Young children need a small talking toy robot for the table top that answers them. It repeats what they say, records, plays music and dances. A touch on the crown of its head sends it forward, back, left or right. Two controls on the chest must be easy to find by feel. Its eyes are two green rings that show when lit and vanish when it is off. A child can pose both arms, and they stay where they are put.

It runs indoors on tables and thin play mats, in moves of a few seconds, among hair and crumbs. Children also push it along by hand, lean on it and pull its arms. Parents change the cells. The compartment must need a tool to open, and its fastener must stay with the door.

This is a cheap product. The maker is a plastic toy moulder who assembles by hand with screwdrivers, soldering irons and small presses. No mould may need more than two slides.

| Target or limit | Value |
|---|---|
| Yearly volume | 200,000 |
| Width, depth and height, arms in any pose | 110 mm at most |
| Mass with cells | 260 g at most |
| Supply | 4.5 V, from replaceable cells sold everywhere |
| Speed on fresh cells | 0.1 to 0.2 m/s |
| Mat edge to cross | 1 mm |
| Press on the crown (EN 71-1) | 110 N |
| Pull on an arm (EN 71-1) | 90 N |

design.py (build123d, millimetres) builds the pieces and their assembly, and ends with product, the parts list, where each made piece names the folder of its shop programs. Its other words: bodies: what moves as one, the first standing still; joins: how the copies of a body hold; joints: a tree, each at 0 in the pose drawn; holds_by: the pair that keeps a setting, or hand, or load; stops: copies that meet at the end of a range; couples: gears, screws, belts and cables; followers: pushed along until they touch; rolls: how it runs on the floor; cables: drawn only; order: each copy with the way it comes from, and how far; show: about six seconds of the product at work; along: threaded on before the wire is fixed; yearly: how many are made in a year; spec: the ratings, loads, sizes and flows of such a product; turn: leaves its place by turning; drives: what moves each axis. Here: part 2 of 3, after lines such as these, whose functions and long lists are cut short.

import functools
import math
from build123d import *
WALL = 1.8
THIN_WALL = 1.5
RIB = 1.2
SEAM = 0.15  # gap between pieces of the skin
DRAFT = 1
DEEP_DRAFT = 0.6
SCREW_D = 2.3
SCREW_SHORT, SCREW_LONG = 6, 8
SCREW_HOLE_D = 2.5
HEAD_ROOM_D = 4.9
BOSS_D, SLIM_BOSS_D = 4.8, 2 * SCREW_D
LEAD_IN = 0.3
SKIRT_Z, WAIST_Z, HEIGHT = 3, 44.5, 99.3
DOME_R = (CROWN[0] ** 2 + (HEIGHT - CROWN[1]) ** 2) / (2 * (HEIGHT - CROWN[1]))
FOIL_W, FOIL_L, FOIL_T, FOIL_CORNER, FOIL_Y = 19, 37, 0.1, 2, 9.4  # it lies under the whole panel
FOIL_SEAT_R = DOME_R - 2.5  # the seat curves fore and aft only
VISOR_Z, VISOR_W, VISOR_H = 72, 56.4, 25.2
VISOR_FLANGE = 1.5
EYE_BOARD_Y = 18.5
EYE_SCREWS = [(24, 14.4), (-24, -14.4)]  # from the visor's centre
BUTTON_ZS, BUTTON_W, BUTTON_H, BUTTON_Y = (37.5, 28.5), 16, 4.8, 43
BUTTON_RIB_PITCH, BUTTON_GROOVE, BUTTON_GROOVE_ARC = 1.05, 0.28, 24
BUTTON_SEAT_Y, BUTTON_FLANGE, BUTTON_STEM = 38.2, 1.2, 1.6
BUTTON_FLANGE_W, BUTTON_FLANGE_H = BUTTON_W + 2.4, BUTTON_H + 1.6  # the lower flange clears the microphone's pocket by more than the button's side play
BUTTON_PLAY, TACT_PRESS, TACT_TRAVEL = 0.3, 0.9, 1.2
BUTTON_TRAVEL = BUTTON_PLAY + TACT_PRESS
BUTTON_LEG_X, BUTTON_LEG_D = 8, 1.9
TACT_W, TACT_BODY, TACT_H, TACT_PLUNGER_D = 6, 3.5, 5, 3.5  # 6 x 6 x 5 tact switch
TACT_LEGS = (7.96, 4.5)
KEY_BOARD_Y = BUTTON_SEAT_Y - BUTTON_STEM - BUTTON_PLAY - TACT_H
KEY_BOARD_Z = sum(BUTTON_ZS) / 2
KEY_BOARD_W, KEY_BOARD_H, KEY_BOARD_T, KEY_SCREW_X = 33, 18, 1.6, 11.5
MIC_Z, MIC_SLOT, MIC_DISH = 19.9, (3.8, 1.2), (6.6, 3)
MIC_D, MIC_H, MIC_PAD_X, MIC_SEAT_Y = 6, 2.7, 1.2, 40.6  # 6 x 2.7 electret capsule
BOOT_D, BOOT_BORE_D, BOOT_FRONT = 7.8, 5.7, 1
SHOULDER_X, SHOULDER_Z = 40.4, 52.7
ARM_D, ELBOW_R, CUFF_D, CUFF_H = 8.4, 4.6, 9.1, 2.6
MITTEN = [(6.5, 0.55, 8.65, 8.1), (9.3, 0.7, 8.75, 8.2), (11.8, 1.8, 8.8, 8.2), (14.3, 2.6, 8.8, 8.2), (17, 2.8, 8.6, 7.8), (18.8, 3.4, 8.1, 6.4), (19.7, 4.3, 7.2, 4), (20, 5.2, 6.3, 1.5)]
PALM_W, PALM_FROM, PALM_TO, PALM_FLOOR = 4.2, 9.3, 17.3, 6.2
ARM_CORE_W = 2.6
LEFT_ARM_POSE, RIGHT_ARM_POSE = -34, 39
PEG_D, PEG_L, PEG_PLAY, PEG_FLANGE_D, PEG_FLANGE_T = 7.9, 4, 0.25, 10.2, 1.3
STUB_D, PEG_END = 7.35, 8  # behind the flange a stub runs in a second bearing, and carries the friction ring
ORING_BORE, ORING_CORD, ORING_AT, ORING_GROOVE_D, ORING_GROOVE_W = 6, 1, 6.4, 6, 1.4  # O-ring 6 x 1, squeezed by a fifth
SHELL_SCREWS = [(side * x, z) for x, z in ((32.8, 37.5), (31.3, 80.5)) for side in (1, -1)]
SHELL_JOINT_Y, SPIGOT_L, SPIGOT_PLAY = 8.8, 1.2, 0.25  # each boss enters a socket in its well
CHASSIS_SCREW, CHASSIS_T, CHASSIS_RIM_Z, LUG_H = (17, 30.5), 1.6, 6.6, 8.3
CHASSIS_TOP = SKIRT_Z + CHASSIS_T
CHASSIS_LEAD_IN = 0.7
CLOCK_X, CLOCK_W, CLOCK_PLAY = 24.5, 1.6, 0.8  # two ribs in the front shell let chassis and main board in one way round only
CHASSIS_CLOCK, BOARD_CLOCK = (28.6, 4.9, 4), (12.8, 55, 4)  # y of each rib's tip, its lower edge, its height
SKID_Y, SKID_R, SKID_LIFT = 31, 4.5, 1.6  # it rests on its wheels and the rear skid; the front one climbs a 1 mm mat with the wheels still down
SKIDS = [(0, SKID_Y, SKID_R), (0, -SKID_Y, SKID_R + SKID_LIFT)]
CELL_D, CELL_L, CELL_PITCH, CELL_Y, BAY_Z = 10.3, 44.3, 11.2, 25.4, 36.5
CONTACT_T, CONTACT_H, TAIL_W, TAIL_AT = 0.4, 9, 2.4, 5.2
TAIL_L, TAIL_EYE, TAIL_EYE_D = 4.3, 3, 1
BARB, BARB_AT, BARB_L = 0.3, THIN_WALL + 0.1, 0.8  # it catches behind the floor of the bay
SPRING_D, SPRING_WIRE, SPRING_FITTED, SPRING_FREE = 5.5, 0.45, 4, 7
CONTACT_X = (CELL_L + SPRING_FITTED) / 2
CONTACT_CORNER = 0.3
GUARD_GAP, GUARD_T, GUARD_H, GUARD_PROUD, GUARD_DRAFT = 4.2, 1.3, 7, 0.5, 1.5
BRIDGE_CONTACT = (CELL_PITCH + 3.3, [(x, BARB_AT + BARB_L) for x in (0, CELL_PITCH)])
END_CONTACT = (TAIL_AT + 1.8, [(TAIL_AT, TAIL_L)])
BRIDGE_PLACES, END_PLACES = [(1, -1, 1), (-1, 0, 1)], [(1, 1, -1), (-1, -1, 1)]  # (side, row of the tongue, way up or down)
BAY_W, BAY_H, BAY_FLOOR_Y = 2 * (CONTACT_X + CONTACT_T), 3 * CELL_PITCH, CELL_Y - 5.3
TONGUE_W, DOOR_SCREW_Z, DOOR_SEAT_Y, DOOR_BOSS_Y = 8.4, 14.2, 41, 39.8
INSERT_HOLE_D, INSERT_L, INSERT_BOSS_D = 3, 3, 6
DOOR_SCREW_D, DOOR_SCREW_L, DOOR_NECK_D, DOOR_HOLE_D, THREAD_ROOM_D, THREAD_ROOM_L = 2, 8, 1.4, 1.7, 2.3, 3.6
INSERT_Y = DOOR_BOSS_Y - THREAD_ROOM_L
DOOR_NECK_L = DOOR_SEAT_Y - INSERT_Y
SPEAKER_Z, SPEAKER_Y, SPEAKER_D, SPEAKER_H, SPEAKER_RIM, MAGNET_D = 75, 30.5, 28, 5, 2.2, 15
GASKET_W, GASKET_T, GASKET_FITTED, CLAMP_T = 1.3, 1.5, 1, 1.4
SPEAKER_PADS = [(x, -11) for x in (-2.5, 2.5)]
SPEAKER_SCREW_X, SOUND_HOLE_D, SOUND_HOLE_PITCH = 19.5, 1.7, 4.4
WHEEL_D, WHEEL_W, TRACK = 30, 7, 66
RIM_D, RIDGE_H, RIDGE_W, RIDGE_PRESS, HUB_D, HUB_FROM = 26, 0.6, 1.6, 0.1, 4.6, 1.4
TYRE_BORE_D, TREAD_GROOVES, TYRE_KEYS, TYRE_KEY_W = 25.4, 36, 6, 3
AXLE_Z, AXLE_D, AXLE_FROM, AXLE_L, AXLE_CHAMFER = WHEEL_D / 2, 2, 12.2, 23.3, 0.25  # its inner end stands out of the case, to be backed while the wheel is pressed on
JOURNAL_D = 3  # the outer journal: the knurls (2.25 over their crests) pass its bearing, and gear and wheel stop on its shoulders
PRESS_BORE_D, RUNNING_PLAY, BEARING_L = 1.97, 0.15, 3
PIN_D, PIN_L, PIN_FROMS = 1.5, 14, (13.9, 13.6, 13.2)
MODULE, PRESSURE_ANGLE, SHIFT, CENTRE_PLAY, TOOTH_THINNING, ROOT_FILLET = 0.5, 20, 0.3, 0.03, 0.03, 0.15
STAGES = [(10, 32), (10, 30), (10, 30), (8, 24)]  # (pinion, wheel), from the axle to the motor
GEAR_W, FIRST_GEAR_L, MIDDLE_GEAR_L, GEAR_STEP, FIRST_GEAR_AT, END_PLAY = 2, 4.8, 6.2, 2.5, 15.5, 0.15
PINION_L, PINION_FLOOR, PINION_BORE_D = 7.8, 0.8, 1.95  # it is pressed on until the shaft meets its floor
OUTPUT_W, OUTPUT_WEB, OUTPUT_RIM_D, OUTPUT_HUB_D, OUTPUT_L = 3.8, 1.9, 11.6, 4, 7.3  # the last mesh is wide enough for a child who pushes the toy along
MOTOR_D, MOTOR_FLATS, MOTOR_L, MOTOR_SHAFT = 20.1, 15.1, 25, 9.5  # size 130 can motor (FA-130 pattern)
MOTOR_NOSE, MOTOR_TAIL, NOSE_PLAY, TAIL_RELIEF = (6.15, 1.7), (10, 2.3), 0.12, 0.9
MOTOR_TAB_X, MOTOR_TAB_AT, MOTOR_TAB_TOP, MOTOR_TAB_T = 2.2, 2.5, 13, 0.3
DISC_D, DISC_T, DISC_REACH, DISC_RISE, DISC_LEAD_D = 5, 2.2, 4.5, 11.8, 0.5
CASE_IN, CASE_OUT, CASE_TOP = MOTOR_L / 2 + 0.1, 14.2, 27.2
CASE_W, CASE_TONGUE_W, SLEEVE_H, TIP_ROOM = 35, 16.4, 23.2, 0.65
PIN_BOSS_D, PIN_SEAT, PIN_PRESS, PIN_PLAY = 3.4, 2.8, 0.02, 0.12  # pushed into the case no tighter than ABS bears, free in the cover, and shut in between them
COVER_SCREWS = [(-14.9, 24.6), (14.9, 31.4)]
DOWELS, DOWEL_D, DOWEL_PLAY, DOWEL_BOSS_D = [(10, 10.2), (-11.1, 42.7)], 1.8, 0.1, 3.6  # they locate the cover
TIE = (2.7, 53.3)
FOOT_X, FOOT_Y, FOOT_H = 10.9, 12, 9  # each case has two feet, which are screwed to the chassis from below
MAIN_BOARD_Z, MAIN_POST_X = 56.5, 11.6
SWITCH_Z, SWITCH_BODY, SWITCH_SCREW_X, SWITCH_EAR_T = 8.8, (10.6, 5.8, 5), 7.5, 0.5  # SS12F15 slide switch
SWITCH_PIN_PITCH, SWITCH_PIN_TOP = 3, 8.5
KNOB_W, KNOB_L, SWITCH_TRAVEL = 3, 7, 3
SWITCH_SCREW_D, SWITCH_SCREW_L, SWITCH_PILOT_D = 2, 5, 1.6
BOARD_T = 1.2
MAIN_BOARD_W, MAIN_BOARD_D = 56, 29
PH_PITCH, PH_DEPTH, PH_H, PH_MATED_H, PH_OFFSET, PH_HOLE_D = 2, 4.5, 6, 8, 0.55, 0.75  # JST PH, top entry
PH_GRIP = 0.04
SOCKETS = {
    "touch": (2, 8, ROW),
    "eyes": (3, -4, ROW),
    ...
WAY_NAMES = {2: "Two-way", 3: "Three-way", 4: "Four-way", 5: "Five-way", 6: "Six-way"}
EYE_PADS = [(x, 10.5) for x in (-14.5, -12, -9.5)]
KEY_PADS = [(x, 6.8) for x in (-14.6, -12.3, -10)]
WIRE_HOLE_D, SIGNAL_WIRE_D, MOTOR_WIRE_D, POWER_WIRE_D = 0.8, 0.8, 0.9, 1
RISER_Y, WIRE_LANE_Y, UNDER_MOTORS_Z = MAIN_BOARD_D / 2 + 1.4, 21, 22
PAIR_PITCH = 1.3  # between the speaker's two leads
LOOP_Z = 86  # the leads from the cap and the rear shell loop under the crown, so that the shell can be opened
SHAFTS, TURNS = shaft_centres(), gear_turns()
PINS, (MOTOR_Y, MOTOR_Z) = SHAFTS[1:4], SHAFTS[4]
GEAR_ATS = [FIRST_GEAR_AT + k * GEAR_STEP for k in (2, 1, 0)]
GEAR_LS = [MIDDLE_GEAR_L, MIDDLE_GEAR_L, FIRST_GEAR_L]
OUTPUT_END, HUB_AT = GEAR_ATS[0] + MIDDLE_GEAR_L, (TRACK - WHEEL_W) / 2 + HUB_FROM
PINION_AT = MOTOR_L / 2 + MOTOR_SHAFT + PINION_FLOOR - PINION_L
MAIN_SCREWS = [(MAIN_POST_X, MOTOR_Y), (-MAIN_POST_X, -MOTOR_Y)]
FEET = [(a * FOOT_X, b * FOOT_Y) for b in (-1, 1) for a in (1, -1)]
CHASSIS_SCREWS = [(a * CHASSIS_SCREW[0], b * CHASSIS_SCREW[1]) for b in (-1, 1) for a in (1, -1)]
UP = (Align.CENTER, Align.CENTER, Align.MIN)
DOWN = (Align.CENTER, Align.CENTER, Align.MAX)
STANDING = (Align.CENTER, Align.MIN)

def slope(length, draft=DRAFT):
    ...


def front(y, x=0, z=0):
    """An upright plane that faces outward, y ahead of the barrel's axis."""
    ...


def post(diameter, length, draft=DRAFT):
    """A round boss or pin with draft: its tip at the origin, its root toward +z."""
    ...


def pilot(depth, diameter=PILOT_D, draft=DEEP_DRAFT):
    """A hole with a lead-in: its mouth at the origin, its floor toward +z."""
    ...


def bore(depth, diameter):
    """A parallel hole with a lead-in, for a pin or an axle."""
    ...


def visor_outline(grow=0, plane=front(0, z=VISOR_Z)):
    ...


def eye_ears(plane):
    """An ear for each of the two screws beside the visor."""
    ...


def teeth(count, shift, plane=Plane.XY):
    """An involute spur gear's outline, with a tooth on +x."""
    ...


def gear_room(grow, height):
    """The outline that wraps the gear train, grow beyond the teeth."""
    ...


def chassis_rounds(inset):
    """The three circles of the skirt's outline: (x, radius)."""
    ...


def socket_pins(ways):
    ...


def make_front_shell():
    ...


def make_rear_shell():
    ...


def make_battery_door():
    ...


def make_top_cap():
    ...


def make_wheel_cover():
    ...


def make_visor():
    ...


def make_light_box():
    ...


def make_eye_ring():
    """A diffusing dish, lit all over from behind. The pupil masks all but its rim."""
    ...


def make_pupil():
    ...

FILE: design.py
def make_button():
    """It faces +z; its flange's front lies on z = 0."""
    rise = BUTTON_Y - BUTTON_SEAT_Y
    axis = Axis((0, 0, -BUTTON_SEAT_Y), (0, 1, 0))
    with BuildPart() as face:
        with BuildSketch(Plane(origin=axis.position, x_dir=(0, 0, -1), z_dir=(1, 0, 0))):
            Rectangle(BUTTON_Y, 2 * BUTTON_H, align=(Align.MIN, Align.CENTER))
        revolve(axis=axis)
    with BuildPart() as button:
        with BuildSketch():
            SlotOverall(BUTTON_W + 0.1, BUTTON_H + 0.1)
        extrude(amount=rise + 1, taper=DRAFT)
        add(face.part, mode=Mode.INTERSECT)
        fillet(button.faces().sort_by(Axis.Z)[-1].edges(), 0.6)
        with BuildSketch(Plane(origin=axis.position, x_dir=(0, 0, 1), z_dir=(-1, 0, 0)).rotated((0, -BUTTON_GROOVE_ARC / 2, 0))):
            with Locations((BUTTON_Y + 0.1, 0)):
                with GridLocations(0, BUTTON_RIB_PITCH, 1, 3):
                    RegularPolygon(BUTTON_GROOVE, 4)
        revolve(axis=axis, revolution_arc=BUTTON_GROOVE_ARC, mode=Mode.SUBTRACT)
        # Flange, stem, the legs that stop it beside the key board's screws, and two pockets
        with BuildSketch():
            SlotOverall(BUTTON_FLANGE_W, BUTTON_FLANGE_H)
        extrude(amount=-BUTTON_FLANGE)
        Cylinder(1.3, BUTTON_STEM, align=DOWN)
        legs_end = KEY_BOARD_Y + BUTTON_TRAVEL - BUTTON_SEAT_Y
        with Locations((BUTTON_LEG_X, 0, legs_end), (-BUTTON_LEG_X, 0, legs_end)):
            add(post(BUTTON_LEG_D, -legs_end - BUTTON_FLANGE))
        with BuildSketch(Plane.XY.offset(-BUTTON_FLANGE)):
            with GridLocations(8.2, 0, 2, 1):
                SlotOverall(5, 2.2)
        extrude(amount=rise - 1, taper=DRAFT, mode=Mode.SUBTRACT)
    return button.part


@functools.cache
def arm_cores():
    """The hollow palm, and the bore and slot that keep the elbow's walls even."""
    with BuildPart() as cores:
        with BuildSketch(Plane.YZ.offset(-PEG_END)):
            Circle(1.55)
        extrude(amount=PEG_END + ELBOW_R, taper=DRAFT)
        with BuildSketch(Plane.YZ.offset(-1)):
            with Locations((0, -(PALM_FROM + PALM_TO) / 2)):
                SlotOverall(PALM_TO - PALM_FROM, PALM_W, rotation=90)
        extrude(amount=PALM_FLOOR + 1, taper=DRAFT)
        with BuildSketch(Plane.YZ.offset(-1)):
            with Locations((0, -PALM_FROM + 1)):
                SlotOverall(6.4, ARM_CORE_W, rotation=90)
        extrude(amount=PALM_FLOOR + 1, taper=DRAFT)
    return cores.part


def make_arm():
    """It hangs from the shoulder at the origin; the peg points to -x."""
    with BuildPart() as arm:
        with BuildSketch(Plane.YZ):
            Circle(ARM_D / 2)
        revolve(axis=Axis((0, 0, -ELBOW_R), (0, 1, 0)), revolution_arc=90)
        with Locations((ELBOW_R, 0, -ELBOW_R)):
            Cylinder(CUFF_D / 2, CUFF_H, align=DOWN)
        fillet([e for e in arm.edges().filter_by(GeomType.CIRCLE) if e.radius > ARM_D / 2 + 0.2 and abs(e.arc_center.X - ELBOW_R) < 0.01], 0.2)
        for drop, inner, outer, width in MITTEN:
            with BuildSketch(Plane.XY.offset(-drop)):
                with Locations(((inner + outer) / 2, 0)):
                    Ellipse((outer - inner) / 2, width / 2 + 0.02)
        loft()
        # Plain peg, flange, and the stub with the friction ring's groove, which no pull on the arm reaches
        with BuildSketch():
            Rectangle(PEG_END, STUB_D / 2, align=(Align.MAX, Align.MIN))
            with Locations((-PEG_L, 0)):
                Rectangle(PEG_L, PEG_D / 2, align=Align.MIN)
                Rectangle(PEG_FLANGE_T, PEG_FLANGE_D / 2, align=(Align.MAX, Align.MIN))
            with Locations((-ORING_AT, ORING_GROOVE_D / 2)):
                Rectangle(ORING_GROOVE_W, ORING_CORD, align=STANDING, mode=Mode.SUBTRACT)
        revolve(axis=Axis.X)
        add(arm_cores(), mode=Mode.SUBTRACT)
    return arm.part


def make_chassis():
    inset = WALL + SEAM
    switch_screws = [(x, 0) for x in (SWITCH_SCREW_X, -SWITCH_SCREW_X)]
    with BuildPart() as chassis:
        # Plate and rim, whose edge leads it into the shells
        for x, r in chassis_rounds(inset):
            with Locations((x, 0, CHASSIS_RIM_Z - CHASSIS_LEAD_IN)):
                Cylinder(r, CHASSIS_RIM_Z - CHASSIS_LEAD_IN - SKIRT_Z, align=DOWN)
                Cone(r, r - CHASSIS_LEAD_IN, CHASSIS_LEAD_IN, align=UP)
        for x, r in chassis_rounds(inset + THIN_WALL):
            with Locations((x, 0, CHASSIS_TOP)):
                Cylinder(r, CHASSIS_RIM_Z, align=UP, mode=Mode.SUBTRACT)
        # Hollow skids, fore and aft
        with BuildPart():
            with Locations(*SKIDS):
                Sphere(SKID_R)
            split(bisect_by=Plane.XY.offset(SKIRT_Z + 0.5), keep=Keep.BOTTOM)
        with Locations(*SKIDS):
            Sphere(SKID_R - CHASSIS_T, mode=Mode.SUBTRACT)
        # Stiffening ribs
        with BuildSketch(Plane.XY.offset(CHASSIS_TOP)):
            with GridLocations(0, 50, 1, 2):
                Rectangle(60, RIB)
            with GridLocations(0, 30, 1, 2):
                Rectangle(RIB, 20)
            with GridLocations(0, 2 * FOOT_Y, 1, 2):
                Rectangle(2 * FOOT_X, RIB)
            for foot, screw in zip(FEET, CHASSIS_SCREWS):
                SlotCenterPoint((Vector(foot) + Vector(screw)) / 2, screw, RIB)
        extrude(amount=CHASSIS_RIM_Z - CHASSIS_TOP - 0.2)
        # Sunk seats for the screws into the shells and into the drive block
        with Locations(*[(x, y, CHASSIS_TOP) for x, y in CHASSIS_SCREWS + FEET]):
            Cylinder(HEAD_ROOM_D / 2 + 1.4, CHASSIS_RIM_Z - CHASSIS_TOP, align=UP)
        with Locations(*[(x, y, SKIRT_Z) for x, y in CHASSIS_SCREWS + FEET]):
            Cylinder(HEAD_ROOM_D / 2, CHASSIS_RIM_Z - SKIRT_Z - THIN_WALL, align=UP, mode=Mode.SUBTRACT)
            Cylinder(SCREW_HOLE_D / 2, CHASSIS_RIM_Z, align=UP, mode=Mode.SUBTRACT)
        # Posts for the switch, and the notch for the front shell's rib
        with Locations(*[Location((x, y, SWITCH_Z), (180, 0, 0)) for x, y in switch_screws]):
            add(post(SLIM_BOSS_D, SWITCH_Z - CHASSIS_TOP))
            add(pilot(SWITCH_Z - SKIRT_Z - 0.8, SWITCH_PILOT_D), mode=Mode.SUBTRACT)
        with Locations((CLOCK_X, -CHASSIS_CLOCK[0] - 2, CHASSIS_TOP)):
            Box(CLOCK_W + CLOCK_PLAY, 7, CHASSIS_RIM_Z, align=UP, mode=Mode.SUBTRACT)
        # Openings for the wheels and the switch's knob
        with BuildSketch(Plane.XY.offset(SKIRT_Z)):
            with GridLocations(TRACK, 0, 2, 1):
                RectangleRounded(WHEEL_W + 2.6, 25, 1.5)
            RectangleRounded(KNOB_W + SWITCH_TRAVEL + 1.2, KNOB_W + 1, 0.6)
        extrude(amount=CHASSIS_T, mode=Mode.SUBTRACT)
    return chassis.part


# ======== The drive


def foot_pilots():
    with BuildPart() as holes:
        with Locations(*[Location((x, CHASSIS_RIM_Z, FOOT_X), (-90, 0, 0)) for x in (FOOT_Y, -FOOT_Y)]):
            add(pilot(FOOT_H - THIN_WALL))
    return holes.part


def make_gear_case():
    """One of two alike, which close round the motors. The gears lie on its +z side."""
    sleeve_top = MOTOR_Z + SLEEVE_H / 2
    inward = Plane.XY.offset(CASE_IN)
    with BuildPart() as case:
        with BuildSketch(inward):
            with Locations((0, CHASSIS_RIM_Z)):
                RectangleRounded(CASE_W, sleeve_top - CHASSIS_RIM_Z, 3, align=STANDING)
            with Locations((0, CHASSIS_TOP)):  # a tongue that lies between the chassis' seats
                RectangleRounded(CASE_TONGUE_W, 6, 0.6, align=STANDING)
            with Locations((-2.5, sleeve_top - 2)):
                RectangleRounded(17, MAIN_BOARD_Z - sleeve_top + 1.7, 1.5, align=STANDING)
        extrude(amount=CASE_OUT - CASE_IN)
        # Sleeve with a pocket for each motor, and a slot for the far motor's tabs
        with BuildSketch(inward):
            with Locations((0, MOTOR_Z)):
                RectangleRounded(CASE_W, SLEEVE_H, 3)
        extrude(amount=-CASE_IN, taper=DEEP_DRAFT)
        for reach in (0, CASE_IN):
            with BuildSketch(inward.offset(-reach)):
                with Locations((-MOTOR_Y, sleeve_top)):
                    Rectangle(2 * MOTOR_TAB_X + 3.4 + 2 * slope(reach), 6)
        loft(mode=Mode.SUBTRACT)
        with BuildSketch():
            with Locations((MOTOR_Y, MOTOR_Z), (-MOTOR_Y, MOTOR_Z)):
                RectangleRounded(MOTOR_FLATS + 0.45, MOTOR_D + 0.45, 2)
        extrude(amount=CASE_IN, taper=DEEP_DRAFT, mode=Mode.SUBTRACT)
        # Post that reaches across to the other case, and post for the main board
        with Locations((*TIE, -CASE_IN)):
            add(post(SLIM_BOSS_D, 2 * CASE_IN, DEEP_DRAFT))
            add(pilot(7.5), mode=Mode.SUBTRACT)
        with Locations(Location((*TIE, 8.7 - CASE_IN))):
            add(post(2, 2 * CASE_IN, DEEP_DRAFT), mode=Mode.SUBTRACT)
        with BuildSketch(Plane.XZ.offset(-MAIN_BOARD_Z)):
            with Locations((MOTOR_Y, MAIN_POST_X)):
                Circle(BOSS_D / 2)
                Rectangle(BOSS_D, CASE_OUT - MAIN_POST_X, align=STANDING)
        extrude(amount=MAIN_BOARD_Z - sleeve_top + 0.5)
        with Locations(Location((MOTOR_Y, MAIN_BOARD_Z, MAIN_POST_X), (90, 0, 0))):
            add(pilot(6), mode=Mode.SUBTRACT)
        # Two feet, joined to the plate over their whole height; a rib runs from each to the sleeve
        with BuildPart():
            with BuildSketch(inward):
                with Locations((FOOT_Y, CHASSIS_RIM_Z - 1), (-FOOT_Y, CHASSIS_RIM_Z - 1)):
                    Rectangle(BOSS_D, FOOT_H + 1, align=STANDING)
            extrude(amount=FOOT_X - BOSS_D / 2 - CASE_IN, taper=DRAFT)
            split(bisect_by=Plane.XZ.offset(-CHASSIS_RIM_Z), keep=Keep.BOTTOM)
        with BuildSketch(inward):
            with Locations((FOOT_Y, CHASSIS_RIM_Z + FOOT_H - 1), (-FOOT_Y, CHASSIS_RIM_Z + FOOT_H - 1)):
                Rectangle(RIB, sleeve_top - SLEEVE_H - CHASSIS_RIM_Z - FOOT_H + 1.5, align=STANDING)
        extrude(amount=-2.8)
        add(foot_pilots(), mode=Mode.SUBTRACT)
        # Wall round the gears, with the bosses and dowels for the cover
        depth = CASE_TOP - CASE_OUT
        extrude(gear_room(TIP_ROOM + 1.35, CASE_OUT), amount=depth, taper=DEEP_DRAFT)
        with Locations(*[Location((x, y, CASE_TOP), (180, 0, 0)) for x, y in COVER_SCREWS]):
            add(post(BOSS_D, depth, DEEP_DRAFT))
            add(pilot(depth - 1), mode=Mode.SUBTRACT)
        with Locations(*[Location((x, y, CASE_TOP), (180, 0, 0)) for x, y in DOWELS]):
            add(post(DOWEL_BOSS_D, depth, DEEP_DRAFT))
        with Locations(*[(x, y, CASE_TOP) for x, y in DOWELS]):
            Cylinder(DOWEL_D / 2, THIN_WALL - 0.1, align=UP)
        extrude(gear_room(TIP_ROOM + 0.1, CASE_TOP), amount=-depth, taper=DEEP_DRAFT, mode=Mode.SUBTRACT)
        # Seats for the gear pins, and the axle's inner bearing
        for (x, y), gear_at, pin_from in zip(PINS, GEAR_ATS, PIN_FROMS):
            with Locations(Location((x, y, gear_at - END_PLAY), (180, 0, 0))):
                add(post(PIN_BOSS_D, gear_at - END_PLAY - CASE_OUT))
                seat = gear_at - END_PLAY - pin_from
                add(bore(seat, PIN_D - PIN_PRESS), mode=Mode.SUBTRACT)
                if seat > PIN_SEAT:
                    add(pilot(seat - PIN_SEAT, PIN_D + 0.2), mode=Mode.SUBTRACT)
        bearing_top = OUTPUT_END - OUTPUT_L - END_PLAY
        with Locations(Location((*SHAFTS[0], bearing_top), (180, 0, 0))):
            add(post(OUTPUT_HUB_D + 0.6, bearing_top - CASE_OUT))
            add(bore(bearing_top - CASE_IN, AXLE_D + RUNNING_PLAY), mode=Mode.SUBTRACT)
            add(pilot(bearing_top - CASE_IN - BEARING_L, AXLE_D + 2 * RUNNING_PLAY), mode=Mode.SUBTRACT)
        # Holes for the near motor's nose, the far motor's tail and the other case's screw
        with BuildSketch(inward):
            for place, d in (((-MOTOR_Y, MOTOR_Z), MOTOR_TAIL[0] + 0.2), ((-TIE[0], TIE[1]), SCREW_HOLE_D)):
                with Locations(place):
                    Circle(d / 2)
        extrude(amount=CASE_OUT - CASE_IN, mode=Mode.SUBTRACT)
        with Locations((MOTOR_Y, MOTOR_Z, CASE_IN)):
            add(bore(CASE_OUT - CASE_IN, MOTOR_NOSE[0] + NOSE_PLAY), mode=Mode.SUBTRACT)
        with Locations((-MOTOR_Y, MOTOR_Z, CASE_OUT)):
            Cylinder(MOTOR_TAIL[0] / 2 + 0.1, TAIL_RELIEF, align=UP, mode=Mode.SUBTRACT)
    return case.part


def make_gear_cover():
    with BuildPart() as cover:
        extrude(gear_room(TIP_ROOM + 1.25, CASE_TOP), amount=THIN_WALL)
        with Locations(*[(x, y, CASE_TOP) for x, y in COVER_SCREWS]):
            Cylinder(BOSS_D / 2 + 0.3, THIN_WALL, align=UP)
            Cylinder(SCREW_HOLE_D / 2, THIN_WALL, align=UP, mode=Mode.SUBTRACT)
        with Locations(*[(x, y, CASE_TOP) for x, y in DOWELS]):
            Cylinder(DOWEL_BOSS_D / 2 + 0.6, THIN_WALL, align=UP)
            add(bore(THIN_WALL, DOWEL_D + DOWEL_PLAY), mode=Mode.SUBTRACT)
        for (x, y), gear_at, length, pin_from in zip(PINS, GEAR_ATS, GEAR_LS, PIN_FROMS):
            tip = gear_at + length + END_PLAY
            with Locations((x, y, tip)):
                add(post(PIN_BOSS_D + 0.1, CASE_TOP - tip))
                add(bore(pin_from + PIN_L + END_PLAY - tip, PIN_D + PIN_PLAY), mode=Mode.SUBTRACT)
        # The axle's outer bearing reaches into the wheel
        bearing = HUB_AT - 0.4 - OUTPUT_END - END_PLAY
        with Locations((*SHAFTS[0], OUTPUT_END + END_PLAY)):
            Cylinder(JOURNAL_D / 2 + 1.3, bearing, align=UP)
            add(bore(bearing, JOURNAL_D + RUNNING_PLAY), mode=Mode.SUBTRACT)
    return cover.part


def make_pinion():
    with BuildPart() as pinion:
        extrude(teeth(STAGES[3][0], SHIFT), amount=PINION_L)
        Cylinder(PINION_BORE_D / 2, PINION_L - PINION_FLOOR, align=UP, mode=Mode.SUBTRACT)
        chamfer(pinion.edges().filter_by(lambda e: e.is_closed).sort_by(Axis.Z)[0], 0.2)
    return pinion.part


def compound_gear(wheel, pinion, length):
    with BuildPart() as gear:
        extrude(teeth(wheel, -SHIFT), amount=GEAR_W)
        extrude(teeth(pinion, SHIFT, Plane.XY.offset(GEAR_W)), amount=length - GEAR_W)
        add(bore(length, PIN_D + RUNNING_PLAY), mode=Mode.SUBTRACT)
    return gear.part


def make_first_gear():
    return compound_gear(STAGES[3][1], STAGES[2][0], FIRST_GEAR_L)


def make_middle_gear():
    return compound_gear(STAGES[1][1], STAGES[0][0], MIDDLE_GEAR_L)


def make_output_gear():
    """Its face on z = 0 is pressed against the axle's shoulder."""
    with BuildPart() as gear:
        extrude(teeth(STAGES[0][1], -SHIFT), amount=-OUTPUT_W)
        with Locations((0, 0, -OUTPUT_WEB)):
            Cylinder(OUTPUT_RIM_D / 2, OUTPUT_W, align=DOWN, mode=Mode.SUBTRACT)
        with Locations((0, 0, -OUTPUT_L)):
            add(post(OUTPUT_HUB_D, OUTPUT_L - OUTPUT_WEB))
        with Locations(Rot(180, 0, 0)):
            add(bore(OUTPUT_L, PRESS_BORE_D), mode=Mode.SUBTRACT)
    return gear.part


def axle_profile():
    """(radius, length) from the inner end to the outer."""
    r, start, end = AXLE_D / 2, OUTPUT_END - AXLE_FROM, HUB_AT - AXLE_FROM
    journal = [(r, start), (JOURNAL_D / 2 - 0.1, start), (JOURNAL_D / 2, start + 0.1), (JOURNAL_D / 2, end - 0.1), (JOURNAL_D / 2 - 0.1, end), (r, end)]
    return [(0, 0), (r - AXLE_CHAMFER, 0), (r, AXLE_CHAMFER), *journal, (r, AXLE_L - AXLE_CHAMFER), (r - AXLE_CHAMFER, AXLE_L), (0, AXLE_L)]


def make_axle():
    """Knurled under the output gear and under the wheel; drawn plain"""
    with BuildPart() as axle:
        with BuildSketch(Plane.XZ):
            Polygon(*axle_profile(), align=None)
        revolve(axis=Axis.Z)
    return axle.part


def rim_ridge(tight=0):
    """The ridge round the rim. The tyre's keys fill its gaps, and carry the torque."""
    with BuildSketch(Plane.XY.offset((WHEEL_W - RIDGE_W) / 2)) as ridge:
        Circle((RIM_D - tight) / 2 + RIDGE_H)
        with PolarLocations(RIM_D / 2, TYRE_KEYS, start_angle=180 / TYRE_KEYS):
            Rectangle(4 * RIDGE_H, TYRE_KEY_W, mode=Mode.SUBTRACT)
    return ridge.sketch


def make_wheel():
    web = WHEEL_W - THIN_WALL
    with BuildPart() as wheel:
        Cylinder(RIM_D / 2, WHEEL_W, align=UP)
        chamfer(wheel.edges().filter_by(GeomType.CIRCLE), LEAD_IN)
        extrude(rim_ridge(), amount=RIDGE_W)
        with Locations(Location((0, 0, web), (180, 0, 0))):
            add(post(RIM_D - 2 * THIN_WALL, web), mode=Mode.SUBTRACT)
        with Locations((0, 0, HUB_FROM)):
            add(post(HUB_D, web - HUB_FROM))
            add(bore(AXLE_FROM + AXLE_L - HUB_AT + 0.2, PRESS_BORE_D), mode=Mode.SUBTRACT)
        with BuildSketch(Plane.XY.offset(web)):
            with PolarLocations(RIM_D / 4 + 0.5, 5):
                Rectangle(RIM_D / 2 - 2, 1)
        extrude(amount=-2)
    return wheel.part


def make_tyre():
    with BuildPart() as tyre:
        with BuildSketch(Plane.XZ) as section:
            with Locations((TYRE_BORE_D / 2, 0)):
                Rectangle((WHEEL_D - TYRE_BORE_D) / 2, WHEEL_W, align=Align.MIN)
            fillet(section.vertices().group_by(Axis.X)[-1], 0.8)
        revolve(axis=Axis.Z)
        extrude(rim_ridge(RIDGE_PRESS), amount=RIDGE_W, mode=Mode.SUBTRACT)
        with BuildSketch():
            with PolarLocations(WHEEL_D / 2 + 0.15, TREAD_GROOVES, start_angle=5):
                Circle(0.5)
        extrude(amount=WHEEL_W, mode=Mode.SUBTRACT)
    return tyre.part


def make_motor():
    """The can, with its front face on z = 0 and its two tabs toward +y."""
    with BuildPart() as motor:
        Cylinder(MOTOR_D / 2, MOTOR_L, align=DOWN)
        Box(MOTOR_FLATS, MOTOR_D + 1, MOTOR_L, align=DOWN, mode=Mode.INTERSECT)
        Cylinder(MOTOR_NOSE[0] / 2, MOTOR_NOSE[1], align=UP)
        with Locations((0, 0, -MOTOR_L)):
            Cylinder(MOTOR_TAIL[0] / 2, MOTOR_TAIL[1], align=DOWN)
        with BuildSketch(Plane.XY.offset(MOTOR_TAB_AT - MOTOR_L)):
            with GridLocations(2 * MOTOR_TAB_X, 0, 2, 1):
                Rectangle(1.8, MOTOR_TAB_TOP, align=STANDING)
        extrude(amount=MOTOR_TAB_T / 2, both=True)
        with Locations((0, 0, -MOTOR_L)):
            Cylinder(AXLE_D / 2 + 0.02, MOTOR_L + MOTOR_NOSE[1], align=UP, mode=Mode.SUBTRACT)
    return motor.part


def make_motor_shaft():
    with BuildPart() as shaft:
        with Locations((0, 0, MOTOR_SHAFT)):
            Cylinder(AXLE_D / 2, MOTOR_SHAFT + MOTOR_L - 0.1, align=DOWN)
        chamfer(shaft.edges().sort_by(Axis.Z)[-1], 0.2)
    return shaft.part


def make_motor_capacitor():
    """The ends of its two leads lie on z = 0, where they meet the motor's tabs."""
    with BuildPart() as capacitor:
        with Locations((0, 0, DISC_REACH)):
            Cylinder(DISC_D / 2, DISC_T, rotation=(90, 0, 0))
        fillet(capacitor.edges().filter_by(GeomType.CIRCLE), 0.6)
        with GridLocations(2 * MOTOR_TAB_X, 0, 2, 1):
            Cylinder(DISC_LEAD_D / 2, DISC_REACH, align=UP)
    return capacitor.part


# ======== Supply, sound and boards


def contact_corners(reach, tails):
    """A contact's flat: it stands on the bay's floor at y = 0, and its tails point down through it. A slot for a guard parts its tongue, on x = 0, from the rest."""
    tongue, slot_end, slot_top = GUARD_GAP / 2 - 0.1, GUARD_GAP / 2 + GUARD_T + 0.1, GUARD_H + 0.2
    slot = [(tongue, 0), (tongue, slot_top), (slot_end, slot_top), (slot_end, 0)]
    corners = [(reach, 0), (reach, CONTACT_H), (-tongue, CONTACT_H), (-tongue, 0)]
    for x, length in tails:
        if x:
            corners += slot
        edge = [(TAIL_W / 2, 0), (TAIL_W / 2, -BARB_AT), (TAIL_W / 2 + BARB, -BARB_AT), (TAIL_W / 2 - 0.1, -BARB_AT - BARB_L)]
        if length > BARB_AT + BARB_L:
            edge.append((TAIL_W / 2 - 0.1, -length))
        corners += [(x - u, y) for u, y in edge] + [(x + u, y) for u, y in edge[::-1]]
    return corners


def contact_outline(reach, tails):
    with BuildSketch() as outline:
        Polygon(*contact_corners(reach, tails), align=None)
        fillet(outline.vertices().filter_by(lambda v: v.Y > 0), CONTACT_CORNER)
    return outline.sketch


def make_bridge_contact():
    with BuildPart() as contact:
        extrude(contact_outline(*BRIDGE_CONTACT), amount=CONTACT_T)
    return contact.part


def make_end_contact():
    with BuildPart() as contact:
        extrude(contact_outline(*END_CONTACT), amount=CONTACT_T)
        with Locations((TAIL_AT, -TAIL_EYE)):
            Cylinder(TAIL_EYE_D / 2, 2, mode=Mode.SUBTRACT)
    return contact.part


def make_contact_spring():
    with BuildPart() as spring:
        Cylinder(SPRING_D / 2, SPRING_FITTED, align=UP)
        Cylinder(SPRING_D / 2 - SPRING_WIRE, SPRING_FITTED, align=UP, mode=Mode.SUBTRACT)
    return spring.part


def make_cell():
    with BuildPart() as cell:
        Cylinder(CELL_D / 2, CELL_L - 1.2, align=UP)
        chamfer(cell.edges().filter_by(GeomType.CIRCLE), 0.4)
        Cylinder(1.85, CELL_L, align=UP)
    return cell.part


def make_slide_switch():
    """Its ears lie on z = 0, and its knob points down."""
    with BuildPart() as switch:
        Box(*SWITCH_BODY, align=UP)
        with BuildSketch():
            RectangleRounded(2 * SWITCH_SCREW_X + 4.5, SWITCH_BODY[1], 1)
            with GridLocations(2 * SWITCH_SCREW_X, 0, 2, 1):
                Circle(1.1, mode=Mode.SUBTRACT)
        extrude(amount=SWITCH_EAR_T)
        with GridLocations(SWITCH_PIN_PITCH, 0, 3, 1):
            Box(0.4, 1.6, SWITCH_PIN_TOP, align=UP)
        Box(KNOB_W + SWITCH_TRAVEL, KNOB_W + 0.2, 3, align=UP, mode=Mode.SUBTRACT)
    return switch.part


def make_switch_knob():
    with BuildPart() as knob:
        with Locations((0, 0, 2.9)):
            Box(KNOB_W, KNOB_W, KNOB_L + 2.9, align=DOWN)
    return knob.part


def make_tact_switch():
    with BuildPart() as switch:
        Box(TACT_W, TACT_W, TACT_BODY, align=UP)
        with GridLocations(0, TACT_LEGS[1], 1, 2):
            Box(TACT_LEGS[0] + 1, 0.7, 0.3, align=UP)
        with Locations((0, 0, 1.5)):
            Cylinder(TACT_PLUNGER_D / 2 + 0.05, TACT_BODY, align=UP, mode=Mode.SUBTRACT)
    return switch.part


def make_tact_plunger():
    with BuildPart() as plunger:
        with Locations((0, 0, TACT_H)):
            Cylinder(TACT_PLUNGER_D / 2, TACT_H - 1.5 - TACT_TRAVEL, align=DOWN)
    return plunger.part


def make_microphone():
    """Its sound inlet lies on z = 0."""
    with BuildPart() as microphone:
        Cylinder(MIC_D / 2, MIC_H, align=DOWN)
        with Locations((MIC_PAD_X, 0, -MIC_H), (-MIC_PAD_X, 0, -MIC_H)):
            Cylinder(0.6, 0.4, align=DOWN)
    return microphone.part


def make_microphone_boot():
    with BuildPart() as boot:
        Cylinder(BOOT_D / 2, MIC_H + BOOT_FRONT, align=DOWN)
        chamfer(boot.edges().sort_by(Axis.Z)[-1], LEAD_IN)
        with Locations((0, 0, -BOOT_FRONT)):
            Cylinder(BOOT_BORE_D / 2, MIC_H, align=DOWN, mode=Mode.SUBTRACT)
        Cylinder(MIC_SLOT[0] / 2, BOOT_FRONT, align=DOWN, mode=Mode.SUBTRACT)
    return boot.part


def make_speaker():
    """Its rim lies on z = 0, and it plays toward +z."""
    with BuildPart() as speaker:
        Cylinder(SPEAKER_D / 2, SPEAKER_RIM, align=DOWN)
        Cylinder(MAGNET_D / 2, SPEAKER_H, align=DOWN)
        Cone(MAGNET_D / 2 - 2, SPEAKER_D / 2 - 1.5, 1.2, align=DOWN, mode=Mode.SUBTRACT)
        with Locations(*[(x, y, -SPEAKER_RIM) for x, y in SPEAKER_PADS]):
            Box(2.4, 2, 0.6, align=DOWN)
    return speaker.part


def make_speaker_gasket():
    with BuildPart() as gasket:
        with BuildSketch():
            Circle(SPEAKER_D / 2)
            Circle(SPEAKER_D / 2 - GASKET_W, mode=Mode.SUBTRACT)
        extrude(amount=GASKET_T)
    return gasket.part


def make_speaker_clamp():
    with BuildPart() as clamp:
        with BuildSketch():
            SlotCenterToCenter(2 * SPEAKER_SCREW_X, 7)
            Circle(MAGNET_D / 2 + 1.4)
            with GridLocations(2 * SPEAKER_SCREW_X, 0, 2, 1):
                Circle(SCREW_HOLE_D / 2, mode=Mode.SUBTRACT)
        extrude(amount=-CLAMP_T)
        # A collar round the magnet, and a rib on each side of it
        with BuildSketch():
            Circle(MAGNET_D / 2 + 1.4)
            Rectangle(SPEAKER_D - 1, RIB)
            Circle(MAGNET_D / 2 + 0.2, mode=Mode.SUBTRACT)
        extrude(amount=2)
    return clamp.part


def make_touch_foil():
    """It starts at the origin along +x and curves up, as its seat in the cap does."""
    with BuildPart() as foil:
        with BuildSketch(Plane.YZ):
            Rectangle(FOIL_W, FOIL_T, align=STANDING)
        revolve(axis=Axis((0, 0, FOIL_SEAT_R), (0, -1, 0)), revolution_arc=math.degrees(FOIL_L / FOIL_SEAT_R))
        fillet(foil.edges().sort_by(SortBy.LENGTH)[:4], FOIL_CORNER)
    return foil.part


def make_main_board():
    with BuildPart() as board:
        with BuildSketch():
            RectangleRounded(MAIN_BOARD_W, MAIN_BOARD_D, 2)
            with Locations(*MAIN_SCREWS):
                Circle(SCREW_HOLE_D / 2, mode=Mode.SUBTRACT)
            with Locations((CLOCK_X, -MAIN_BOARD_D / 2)):
                RectangleRounded(CLOCK_W + CLOCK_PLAY, MAIN_BOARD_D - 2 * BOARD_CLOCK[0] + CLOCK_PLAY, 0.6, mode=Mode.SUBTRACT)
            for ways, x, y in SOCKETS.values():
                with Locations(*[(x + u, y + v) for u, v in socket_pins(ways)]):
                    Circle(PH_HOLE_D / 2, mode=Mode.SUBTRACT)
        extrude(amount=BOARD_T)
    return board.part


def make_eye_board():
    with BuildPart() as board:
        extrude(visor_outline(VISOR_FLANGE, Plane.XY), amount=BOARD_T)
        extrude(eye_ears(Plane.XY), amount=BOARD_T)
        with Locations(*EYE_PADS):
            Cylinder(WIRE_HOLE_D / 2, BOARD_T, align=UP, mode=Mode.SUBTRACT)
    return board.part


def make_key_board():
    with BuildPart() as board:
        with BuildSketch():
            RectangleRounded(KEY_BOARD_W, KEY_BOARD_H, 1.5)
            with GridLocations(2 * KEY_SCREW_X, 0, 2, 1):
                Circle(SCREW_HOLE_D / 2, mode=Mode.SUBTRACT)
            with Locations(*KEY_PADS):
                Circle(WIRE_HOLE_D / 2, mode=Mode.SUBTRACT)
        extrude(amount=KEY_BOARD_T)
    return board.part

def make_socket(ways):
    """JST PH header: its pins lie on the x axis, and a slot in one wall keys the plug."""
    width = (ways - 1) * PH_PITCH + 3.9
    with BuildPart() as socket:
        with Locations((0, -PH_OFFSET)):
            Box(width, PH_DEPTH, PH_H, align=UP)
        with Locations((0, -PH_OFFSET, 1.6)):
            Box(width - 1, PH_DEPTH - 1, PH_H, align=UP, mode=Mode.SUBTRACT)
            Box(1.2, PH_DEPTH, PH_H, align=(Align.CENTER, Align.MIN, Align.MIN), mode=Mode.SUBTRACT)
        with Locations(*socket_pins(ways)):
            Cylinder(0.32, 3, align=DOWN)
    return socket.part


def make_plug(ways):
    width = (ways - 1) * PH_PITCH + 3.9
    with BuildPart() as plug:
        with Locations((0, -PH_OFFSET, 1.6)):
            Box(width - 1 + PH_GRIP, PH_DEPTH - 1, PH_MATED_H - 1.6, align=UP)
            Box(1, PH_DEPTH / 2, PH_H - 1.6, align=(Align.CENTER, Align.MIN, Align.MIN))
        with Locations((0, -PH_OFFSET, PH_MATED_H)):
            Box(width - 0.1, PH_DEPTH, 1, align=DOWN)
    return plug.part


# ======== Standard parts


def make_screw(d, length):
    """Pan-head thread-forming screw with a cross recess."""
    with BuildPart() as screw:
        Cylinder(0.95 * d, 0.83 * d, align=UP)
        fillet(screw.edges().sort_by(Axis.Z)[-1], 0.35 * d)
        with Locations((0, 0, 0.83 * d)):
            for turn in (0, 90):
                Box(d, 0.2 * d, 0.45 * d, rotation=(0, 0, turn), align=DOWN, mode=Mode.SUBTRACT)
        Cylinder(d / 2, length - 0.8 * d, align=DOWN)
        with Locations((0, 0, -length)):
            Cone(0.1 * d, d / 2, 0.8 * d, align=UP)
    return screw.part


def make_door_screw():
    with BuildPart() as screw:
        Cylinder(2, 1.6, align=UP)
        fillet(screw.edges().sort_by(Axis.Z)[-1], 0.8)
        with Locations((0, 0, 1.6)):
            for turn in (0, 90):
                Box(2, 0.4, 0.9, rotation=(0, 0, turn), align=DOWN, mode=Mode.SUBTRACT)
        Cylinder(DOOR_NECK_D / 2, DOOR_NECK_L, align=DOWN)
        with Locations((0, 0, -DOOR_NECK_L)):
            Cylinder(DOOR_SCREW_D / 2, DOOR_SCREW_L - DOOR_NECK_L, align=DOWN)
    return screw.part


def make_insert():
    with BuildPart() as insert:
        with BuildSketch():
            Circle(INSERT_HOLE_D / 2)
            Circle(DOOR_SCREW_D / 2, mode=Mode.SUBTRACT)
        extrude(amount=-INSERT_L)
    return insert.part


def make_gear_pin():
    with BuildPart() as pin:
        Cylinder(PIN_D / 2, PIN_L, align=UP)
        chamfer(pin.edges().filter_by(GeomType.CIRCLE), 0.15)
    return pin.part


def make_friction_ring():
    with BuildPart() as ring:
        Torus((ORING_BORE + ORING_CORD) / 2, ORING_CORD / 2)
    return ring.part


# ======== Places

BACK = Rot(0, 0, 180)  # from the rear shell's frame, and from the left side to the right
SIDES = [Plane.YZ.location, BACK * Plane.YZ.location]
SHOULDERS = [Pos(SHOULDER_X, 0, SHOULDER_Z) * Rot(LEFT_ARM_POSE, 0, 0), Pos(-SHOULDER_X, 0, SHOULDER_Z) * Rot(RIGHT_ARM_POSE, 0, 0) * BACK]
MAIN_BOARD_TOP = MAIN_BOARD_Z + BOARD_T
PLUG_TOP = MAIN_BOARD_TOP + PH_MATED_H
FLIP = Rot(180, 0, 0)
EYES = [Location(), Pos(0, 0, 2 * VISOR_Z) * Rot(0, 180, 0)]


def ahead(y, x=0, z=0):
    return front(y, x, z).location


def on_shaft(k, at):
    return [side * Pos(*SHAFTS[k], at) * Rot(0, 0, TURNS[k]) for side in SIDES]


def on_socket(name):
    _, x, y = SOCKETS[name]
    return Pos(x, y, MAIN_BOARD_TOP)


def contact_place(side, row, way):
    """A contact against the bay's end wall on that side: its tongue on that row's axis, its tails in the floor."""
    x = side * (CONTACT_X + CONTACT_T / 2) + way * CONTACT_T / 2
    return Plane(origin=(x, BAY_FLOOR_Y, BAY_Z + row * CELL_PITCH), x_dir=(0, 0, way), z_dir=(-way, 0, 0)).location


def foil_place():
    """The foil against its seat, from the panel's rear end forward."""
    start = math.degrees((FOIL_Y - FOIL_L / 2) / FOIL_SEAT_R)
    return Pos(0, 0, HEIGHT - DOME_R) * Rot(start, 0, 0) * Plane(origin=(0, 0, FOIL_SEAT_R), x_dir=(0, -1, 0), z_dir=(0, 0, -1)).location


def cell_places(offset):
    """The three cells lie head to tail; the origin is offset from the contact at each one's minus end."""
    return [Plane(origin=(way * (offset - CONTACT_X), CELL_Y, BAY_Z + row * CELL_PITCH), z_dir=(way, 0, 0)).location for row, way in ((-1, 1), (0, -1), (1, 1))]


# ======== Wiring


def wire(d, colour, *corners):
    """A lead along straight runs, with a bend at each corner."""
    points = [Vector(*c) for c in corners]
    ways = [(b - a).normalized() for a, b in zip(points, points[1:])]
    through = [(points[0], ways[0])]
    for point, before, after in zip(points[1:], ways, ways[1:]):
        lead = 3.2 * d * math.tan(math.radians(before.get_angle(after)) / 2)
        through += [(point - before * lead, before), (point + after * lead, after)]
    through.append((points[-1], ways[-1]))
    return {"d": d, "finish": f"{colour} plastic", "through": [["frame", [round(v, 2) for v in p], [round(v, 3) for v in w]] for p, w in through]}


def into(socket, pin, rise):
    """The last run of a lead, down into that pin (from 0) of a plug on the main board."""
    ways, x, y = SOCKETS[socket]
    x += socket_pins(ways)[pin][0]
    return [(x, y, PLUG_TOP + rise), (x, y, PLUG_TOP)]


def riser(x, y, low, rise):
    """A lead's climb past the main board's edge."""
    return [(x, y, low), (x, y, PLUG_TOP + rise)]


def supply_leads():
    x, y, z = CONTACT_X + CONTACT_T / 2, BAY_FLOOR_Y - TAIL_EYE, BAY_Z + TAIL_W / 2
    drop = CELL_PITCH - TAIL_AT
    found = [
        wire(POWER_WIRE_D, "red", (x, y, z + drop), (x, y, LOOP_Z), (6, 2, LOOP_Z), (18, -8, LOOP_Z - 4), *into("back", 3, 12)),
        wire(POWER_WIRE_D, "black", (-x, y, z - drop), (-x, y, LOOP_Z - 7), (0, 4, LOOP_Z - 7), (14, -2, LOOP_Z - 10), *into("back", 2, 8)),
    ]
    for k, pin in enumerate((0, 5)):
        x = SWITCH_PIN_PITCH * k
        under_motors = [(x, 0, SWITCH_Z + SWITCH_PIN_TOP), (x, 0, UNDER_MOTORS_Z), (x, -WIRE_LANE_Y, UNDER_MOTORS_Z), (x, -WIRE_LANE_Y, 48)]
        found.append(wire(SIGNAL_WIRE_D, "orange", *under_motors, *riser(10 * k - 4.5, -RISER_Y, 55, 4), *into("base", pin, 4)))
    return found


def motor_leads():
    """They are soldered to the tabs once the drive block stands on the chassis, and reach the board's front edge only."""
    found = []
    for k, colour in enumerate(("black", "red")):
        x, y, rise = MOTOR_TAB_AT - MOTOR_L / 2, MOTOR_Y + (2 * k - 1) * MOTOR_TAB_X, 6 + 2 * k
        start = [(x, y, MOTOR_Z + MOTOR_TAB_TOP), (x, y, 53.5 + 0.8 * k)]
        found.append(wire(MOTOR_WIRE_D, colour, *start, *riser(x + 4.5 * k - 2, -RISER_Y, 55, rise), *into("base", 1 + k, rise)))
        lane = 20.5 - 2.5 * k
        round_the_case = [(-x, -y, MOTOR_Z + MOTOR_TAB_TOP), (-x, -y, 54), (lane, 11 - 2.5 * k, 53.5)]
        found.append(wire(MOTOR_WIRE_D, colour, *round_the_case, *riser(lane, -RISER_Y, 53.5, rise), *into("base", 4 - k, rise)))
    return found


def signal_leads():
    tab = (0, 5, HEIGHT - DOME_R + math.sqrt(FOIL_SEAT_R**2 - 5**2) - FOIL_T)
    found = [wire(SIGNAL_WIRE_D, "yellow", tab, (0, 5, LOOP_Z + 5), (14, 12, LOOP_Z + 4), (8, 19, LOOP_Z - 2), *into("touch", 0, 16))]
    for k, colour in enumerate(("red", "black")):
        x, z = SPEAKER_PADS[k]
        pad = (x, SPEAKER_Y - SPEAKER_RIM - 0.6, SPEAKER_Z + z)
        lane, top = PAIR_PITCH * k, LOOP_Z - 3
        loop = [(x, 20.5, pad[2]), (lane - 4, 20.5, top), (lane - 2, lane - 9, top), (16 - lane, lane - 9, PLUG_TOP + 6)]
        found.append(wire(SIGNAL_WIRE_D, "blue", pad, *loop, *into("back", 1 - k, 5)))
        x = (2 * k - 1) * MIC_PAD_X
        pad = (x, BOOT_FRONT + MIC_H + 0.4 - MIC_SEAT_Y, MIC_Z)
        way = [(x, k - 27, MIC_Z), (2 * k - 21, -WIRE_LANE_Y - 2, 36), (2 * k - 21, -WIRE_LANE_Y - 2, 48)]
        found.append(wire(SIGNAL_WIRE_D, colour, pad, *way, *riser(1.3 * k - 20.5, -RISER_Y, 55, 5), *into("chest", k, 5)))
    for k, colour in enumerate(("white", "green", "black")):
        x, z = EYE_PADS[k]
        found.append(wire(SIGNAL_WIRE_D, colour, (x, BOARD_T - EYE_BOARD_Y, VISOR_Z + z), (x, -8, VISOR_Z + z), (x + 5, 1, PLUG_TOP + 6), *into("eyes", k, 6)))
        x, z = KEY_PADS[k]
        way = [(x, -WIRE_LANE_Y - 2, KEY_BOARD_Z + z), (x, -WIRE_LANE_Y - 2, 47)]
        found.append(wire(SIGNAL_WIRE_D, colour, (x, KEY_BOARD_T - KEY_BOARD_Y, KEY_BOARD_Z + z), *way, *riser(1.3 * k - 17.5, -RISER_Y, 54, 5), *into("chest", 2 + k, 5)))
    return found


# ======== The assembly

if __name__ == "__main__":
    arm, friction_ring, button, eye_ring, wheel_cover = make_arm(), make_friction_ring(), make_button(), make_eye_ring(), make_wheel_cover()
    gear_case, gear_cover, gear_pin, axle, wheel, tyre = make_gear_case(), make_gear_cover(), make_gear_pin(), make_axle(), make_wheel(), make_tyre()
    motor, motor_shaft, motor_capacitor, pinion = make_motor(), make_motor_shaft(), make_motor_capacitor(), make_pinion()
    first_gear, middle_gear, output_gear = make_first_gear(), make_middle_gear(), make_output_gear()
    cell, contact_spring, bridge_contact, end_contact = make_cell(), make_contact_spring(), make_bridge_contact(), make_end_contact()
    tact_switch, tact_plunger, pupil = make_tact_switch(), make_tact_plunger(), make_pupil()
    long_screw, short_screw, switch_screw = make_screw(SCREW_D, SCREW_LONG), make_screw(SCREW_D, SCREW_SHORT), make_screw(SWITCH_SCREW_D, SWITCH_SCREW_L)
    assembly = Compound(children=[
        Location() * make_front_shell(),  # Front shell-1
        BACK * make_rear_shell(),  # Rear shell-1
        Location() * make_top_cap(),  # Top cap-1
        *[turn * wheel_cover for turn in (Location(), BACK)],  # Wheel cover
        Location() * make_chassis(),  # Chassis-1
        BACK * make_battery_door(),  # Battery door-1
        Location() * make_visor(),  # Visor-1
        Location() * make_light_box(),  # Light box-1
        *[turn * eye_ring for turn in EYES],  # Eye ring
        *[turn * pupil for turn in EYES],  # Pupil
        ahead(EYE_BOARD_Y - BOARD_T, z=VISOR_Z) * make_eye_board(),  # Eye board-1
        *[ahead(EYE_BOARD_Y - BOARD_T, x, VISOR_Z + z) * FLIP * long_screw for x, z in EYE_SCREWS],  # Eye screw
        *[shoulder * arm for shoulder in SHOULDERS],  # Arm
        *[shoulder * Pos(-ORING_AT, 0, 0) * Rot(0, 90, 0) * friction_ring for shoulder in SHOULDERS],  # Friction ring
        *[ahead(BUTTON_SEAT_Y, z=z) * button for z in BUTTON_ZS],  # Button
        ahead(KEY_BOARD_Y - KEY_BOARD_T, z=KEY_BOARD_Z) * make_key_board(),  # Key board-1
        *[ahead(KEY_BOARD_Y, z=z) * tact_switch for z in BUTTON_ZS],  # Tact switch
        *[ahead(KEY_BOARD_Y, z=z) * tact_plunger for z in BUTTON_ZS],  # Tact plunger
        *[ahead(KEY_BOARD_Y - KEY_BOARD_T, x, KEY_BOARD_Z) * FLIP * long_screw for x in (KEY_SCREW_X, -KEY_SCREW_X)],  # Key screw
        ahead(MIC_SEAT_Y, z=MIC_Z) * make_microphone_boot(),  # Microphone boot-1
        ahead(MIC_SEAT_Y - BOOT_FRONT, z=MIC_Z) * make_microphone(),  # Microphone-1
        foil_place() * make_touch_foil(),  # Touch foil-1
        BACK * ahead(SPEAKER_Y, z=SPEAKER_Z) * make_speaker(),  # Speaker-1
        BACK * ahead(SPEAKER_Y, z=SPEAKER_Z) * make_speaker_gasket(),  # Speaker gasket-1
        BACK * ahead(SPEAKER_Y - SPEAKER_H, z=SPEAKER_Z) * make_speaker_clamp(),  # Speaker clamp-1
        *[BACK * ahead(SPEAKER_Y - SPEAKER_H - CLAMP_T, x, SPEAKER_Z) * FLIP * short_screw for x in (SPEAKER_SCREW_X, -SPEAKER_SCREW_X)],  # Speaker screw
        *[contact_place(*place) * bridge_contact for place in BRIDGE_PLACES],  # Bridge contact
        *[contact_place(*place) * end_contact for place in END_PLACES],  # End contact
        *[place * contact_spring for place in cell_places(0)],  # Contact spring
        *[place * cell for place in cell_places(SPRING_FITTED)],  # Cell
        BACK * ahead(INSERT_Y, z=DOOR_SCREW_Z) * make_insert(),  # Door insert-1
        BACK * ahead(DOOR_SEAT_Y, z=DOOR_SCREW_Z) * make_door_screw(),  # Door screw-1
        *[side * gear_case for side in SIDES],  # Gear case
        *[side * gear_cover for side in SIDES],  # Gear cover
        *[side * Pos(MOTOR_Y, MOTOR_Z, MOTOR_L / 2) * motor for side in SIDES],  # Motor
        *[place * motor_shaft for place in on_shaft(4, MOTOR_L / 2)],  # Motor shaft
        *[side * Pos(MOTOR_Y, MOTOR_Z + DISC_RISE, MOTOR_TAB_AT + (MOTOR_TAB_T - MOTOR_L) / 2) * motor_capacitor for side in SIDES],  # Motor capacitor
        *[place * pinion for place in on_shaft(4, PINION_AT)],  # Pinion
        *[place * first_gear for place in on_shaft(3, GEAR_ATS[2])],  # First gear
        *[place * middle_gear for k in (2, 1) for place in on_shaft(k, GEAR_ATS[k - 1])],  # Middle gear
        *[place * output_gear for place in on_shaft(0, OUTPUT_END)],  # Output gear
        *[side * Pos(*pin, start) * gear_pin for side in SIDES for pin, start in zip(PINS, PIN_FROMS)],  # Gear pin
        *[place * axle for place in on_shaft(0, AXLE_FROM)],  # Axle
        *[place * wheel for place in on_shaft(0, (TRACK - WHEEL_W) / 2)],  # Wheel
        *[place * tyre for place in on_shaft(0, (TRACK - WHEEL_W) / 2)],  # Tyre
        *[side * Pos(-TIE[0], TIE[1], CASE_OUT) * long_screw for side in SIDES],  # Case screw
        *[side * Pos(*place, CASE_TOP + THIN_WALL) * long_screw for side in SIDES for place in COVER_SCREWS],  # Cover screw
        *[Pos(*foot, CHASSIS_RIM_Z - THIN_WALL) * FLIP * long_screw for foot in FEET],  # Foot screw
        Pos(0, 0, SWITCH_Z) * make_slide_switch(),  # Slide switch-1
        Pos(SWITCH_TRAVEL / 2, 0, SWITCH_Z) * make_switch_knob(),  # Switch knob-1
        *[Pos(x, 0, SWITCH_Z + SWITCH_EAR_T) * switch_screw for x in (SWITCH_SCREW_X, -SWITCH_SCREW_X)],  # Switch screw
        Pos(0, 0, MAIN_BOARD_Z) * make_main_board(),  # Main board-1
        *[Pos(*place, MAIN_BOARD_TOP) * short_screw for place in MAIN_SCREWS],  # Board screw
        on_socket("touch") * make_socket(2),  # Two-way socket-1
        on_socket("eyes") * make_socket(3),  # Three-way socket-1
        on_socket("back") * make_socket(4),  # Four-way socket-1
        on_socket("chest") * make_socket(5),  # Five-way socket-1
        on_socket("base") * make_socket(6),  # Six-way socket-1
        on_socket("touch") * make_plug(2),  # Two-way plug-1
        on_socket("eyes") * make_plug(3),  # Three-way plug-1
        on_socket("back") * make_plug(4),  # Four-way plug-1
        on_socket("chest") * make_plug(5),  # Five-way plug-1
        on_socket("base") * make_plug(6),  # Six-way plug-1
        *[BACK * ahead(THIN_WALL - SHELL_JOINT_Y, x, z) * long_screw for x, z in SHELL_SCREWS],  # Shell screw
        *[Pos(*place, CHASSIS_RIM_Z - THIN_WALL) * FLIP * long_screw for place in CHASSIS_SCREWS],  # Chassis screw
    ])


# ======== The product

RED, GREY, BLACK, WHITE = "#c8141a plastic", "#96969a plastic", "black plastic", "white plastic"
X, Y, Z, MINUS_X, MINUS_Y, MINUS_Z = [1, 0, 0], [0, 1, 0], [0, 0, 1], [-1, 0, 0], [0, -1, 0], [0, 0, -1]
HANDS = [(1, "left", 1), (2, "right", -1)]  # (copy number, name, sign of x)
KEYS = [(1, "upper", BUTTON_ZS[0]), (2, "lower", BUTTON_ZS[1])]  # (copy number, name, height)
SHAFT_NAMES = ["wheel", "third gear", "second gear", "first gear", "rotor"]
MOTOR = "130 brushed DC motor 4.5 V 0.7 W, 9000 rpm, 0.8 A stalled"
TACT = "long-travel tact switch 6 x 6 x 5 SMD with a rubber plunger, 1.6 N, 12 V 50 mA"
SLIDE = "slide switch SS12F15, 50 V 0.5 A"


def made(name, material, finish, **more):
    return {name: {"folder": name.lower().replace(" ", "_"), "material": material, "finish": finish, **more}}


def copies(name, *numbers):
    return [f"{name}-{n}" for n in numbers]


def gear_copies(n):
    """The toothed copies of one side, from the axle to the motor."""
    return [f"Output gear-{n}", f"Middle gear-{n + 2}", f"Middle gear-{n}", f"First gear-{n}", f"Pinion-{n}"]


def put(names, way=None, travel=None):
    step = {"put": [names] if isinstance(names, str) else names}
    return step | {"from": way, "travel": travel} if way else step


def group(name, *steps):
    return {"group": name, "steps": list(steps)}


def side_steps(n, hand, sign):
    out = [sign, 0, 0]
    return [
        put(copies("Gear pin", 3 * n - 2, 3 * n - 1, 3 * n), out, 15),
        *[put(gear, out, 15) for gear in gear_copies(n)[3:0:-1]],
        put(f"@{hand} axle", out, 20),
        put(f"Gear cover-{n}", out, 20),
        put(copies("Cover screw", 2 * n - 1, 2 * n), out, 15),
        put(f"@{hand} wheel", out, 15),
    ]


SOCKET_COPIES = [f"{WAY_NAMES[ways]} socket-1" for ways, _, _ in SOCKETS.values()]
PLUGS = {name: f"{WAY_NAMES[ways]} plug-1" for name, (ways, _, _) in SOCKETS.items()}
FROM_BEHIND = [[0, 0, 8], [0, 40, 0]]

product = {
    "name": "Talking toy robot",
    "yearly": 200000,
    "pieces": {
        **made("Front shell", "ABS", RED),
        **made("Rear shell", "ABS", RED),
        **made("Top cap", "ABS", RED),
        **made("Wheel cover", "ABS", RED),
        **made("Chassis", "ABS", RED),
        **made("Battery door", "ABS", RED),
        **made("Visor", "PC", "black smoked clear"),
        **made("Light box", "ABS", BLACK),
        **made("Eye ring", "PC", "#00c818 plastic"),  # translucent, and seen only when lit
        **made("Pupil", "ABS", BLACK),
        **made("Arm", "ABS", GREY),
        **made("Button", "ABS", GREY),
        **made("Speaker clamp", "ABS", BLACK),
        **made("Microphone boot", "silicone", "black rubber"),
        **made("Gear case", "ABS", BLACK),
        **made("Gear cover", "ABS", BLACK),
        **made("Pinion", "acetal (POM)", WHITE),
        **made("First gear", "acetal (POM)", WHITE),
        **made("Middle gear", "acetal (POM)", WHITE),
        **made("Output gear", "acetal (POM)", WHITE),
        **made("Axle", "cold-heading steel C10C", "nickel"),
        **made("Wheel", "ABS", BLACK),
        **made("Tyre", "TPE", "black rubber"),
        **made("Bridge contact", "steel DC01", "nickel"),
        **made("End contact", "steel DC01", "nickel"),
        **made("Contact spring", "spring steel", "nickel"),
        **made("Touch foil", "copper", "copper"),
        **made("Main board", "FR4", "green"),
        **made("Eye board", "FR4", "green"),
        **made("Key board", "FR4", "green"),
        "Motor": {"bought": MOTOR, "finish": "zinc steel", "material": "steel", "grams": 17},
        "Motor shaft": {"bought": MOTOR, "finish": "steel", "material": "steel", "grams": 0.8},
        "Motor capacitor": {"bought": "ceramic disc capacitor 100 nF 50 V", "finish": "#c87828 plastic", "material": "ceramic", "grams": 0.1},
        "Tact switch": {"bought": TACT, "finish": BLACK, "material": "PA6", "grams": 0.2},
        "Tact plunger": {"bought": TACT, "finish": BLACK, "material": "PA6", "grams": 0.05},
        "Slide switch": {"bought": SLIDE, "finish": "nickel", "material": "steel", "grams": 1},
        "Switch knob": {"bought": SLIDE, "finish": BLACK, "material": "acetal (POM)", "grams": 0.1},
        "Speaker": {"bought": "mylar speaker 28 x 5, 8 ohm 0.5 W", "finish": "blackened steel", "material": "steel", "grams": 6},
        "Speaker gasket": {"bought": "self-adhesive foam gasket for a 28 mm speaker", "finish": "black rubber", "material": "foam", "grams": 0.02},
        "Microphone": {"bought": "electret microphone 6 x 2.7, 4.5 V (1 to 10) 0.5 mA", "finish": "aluminium", "material": "aluminium", "grams": 0.2},
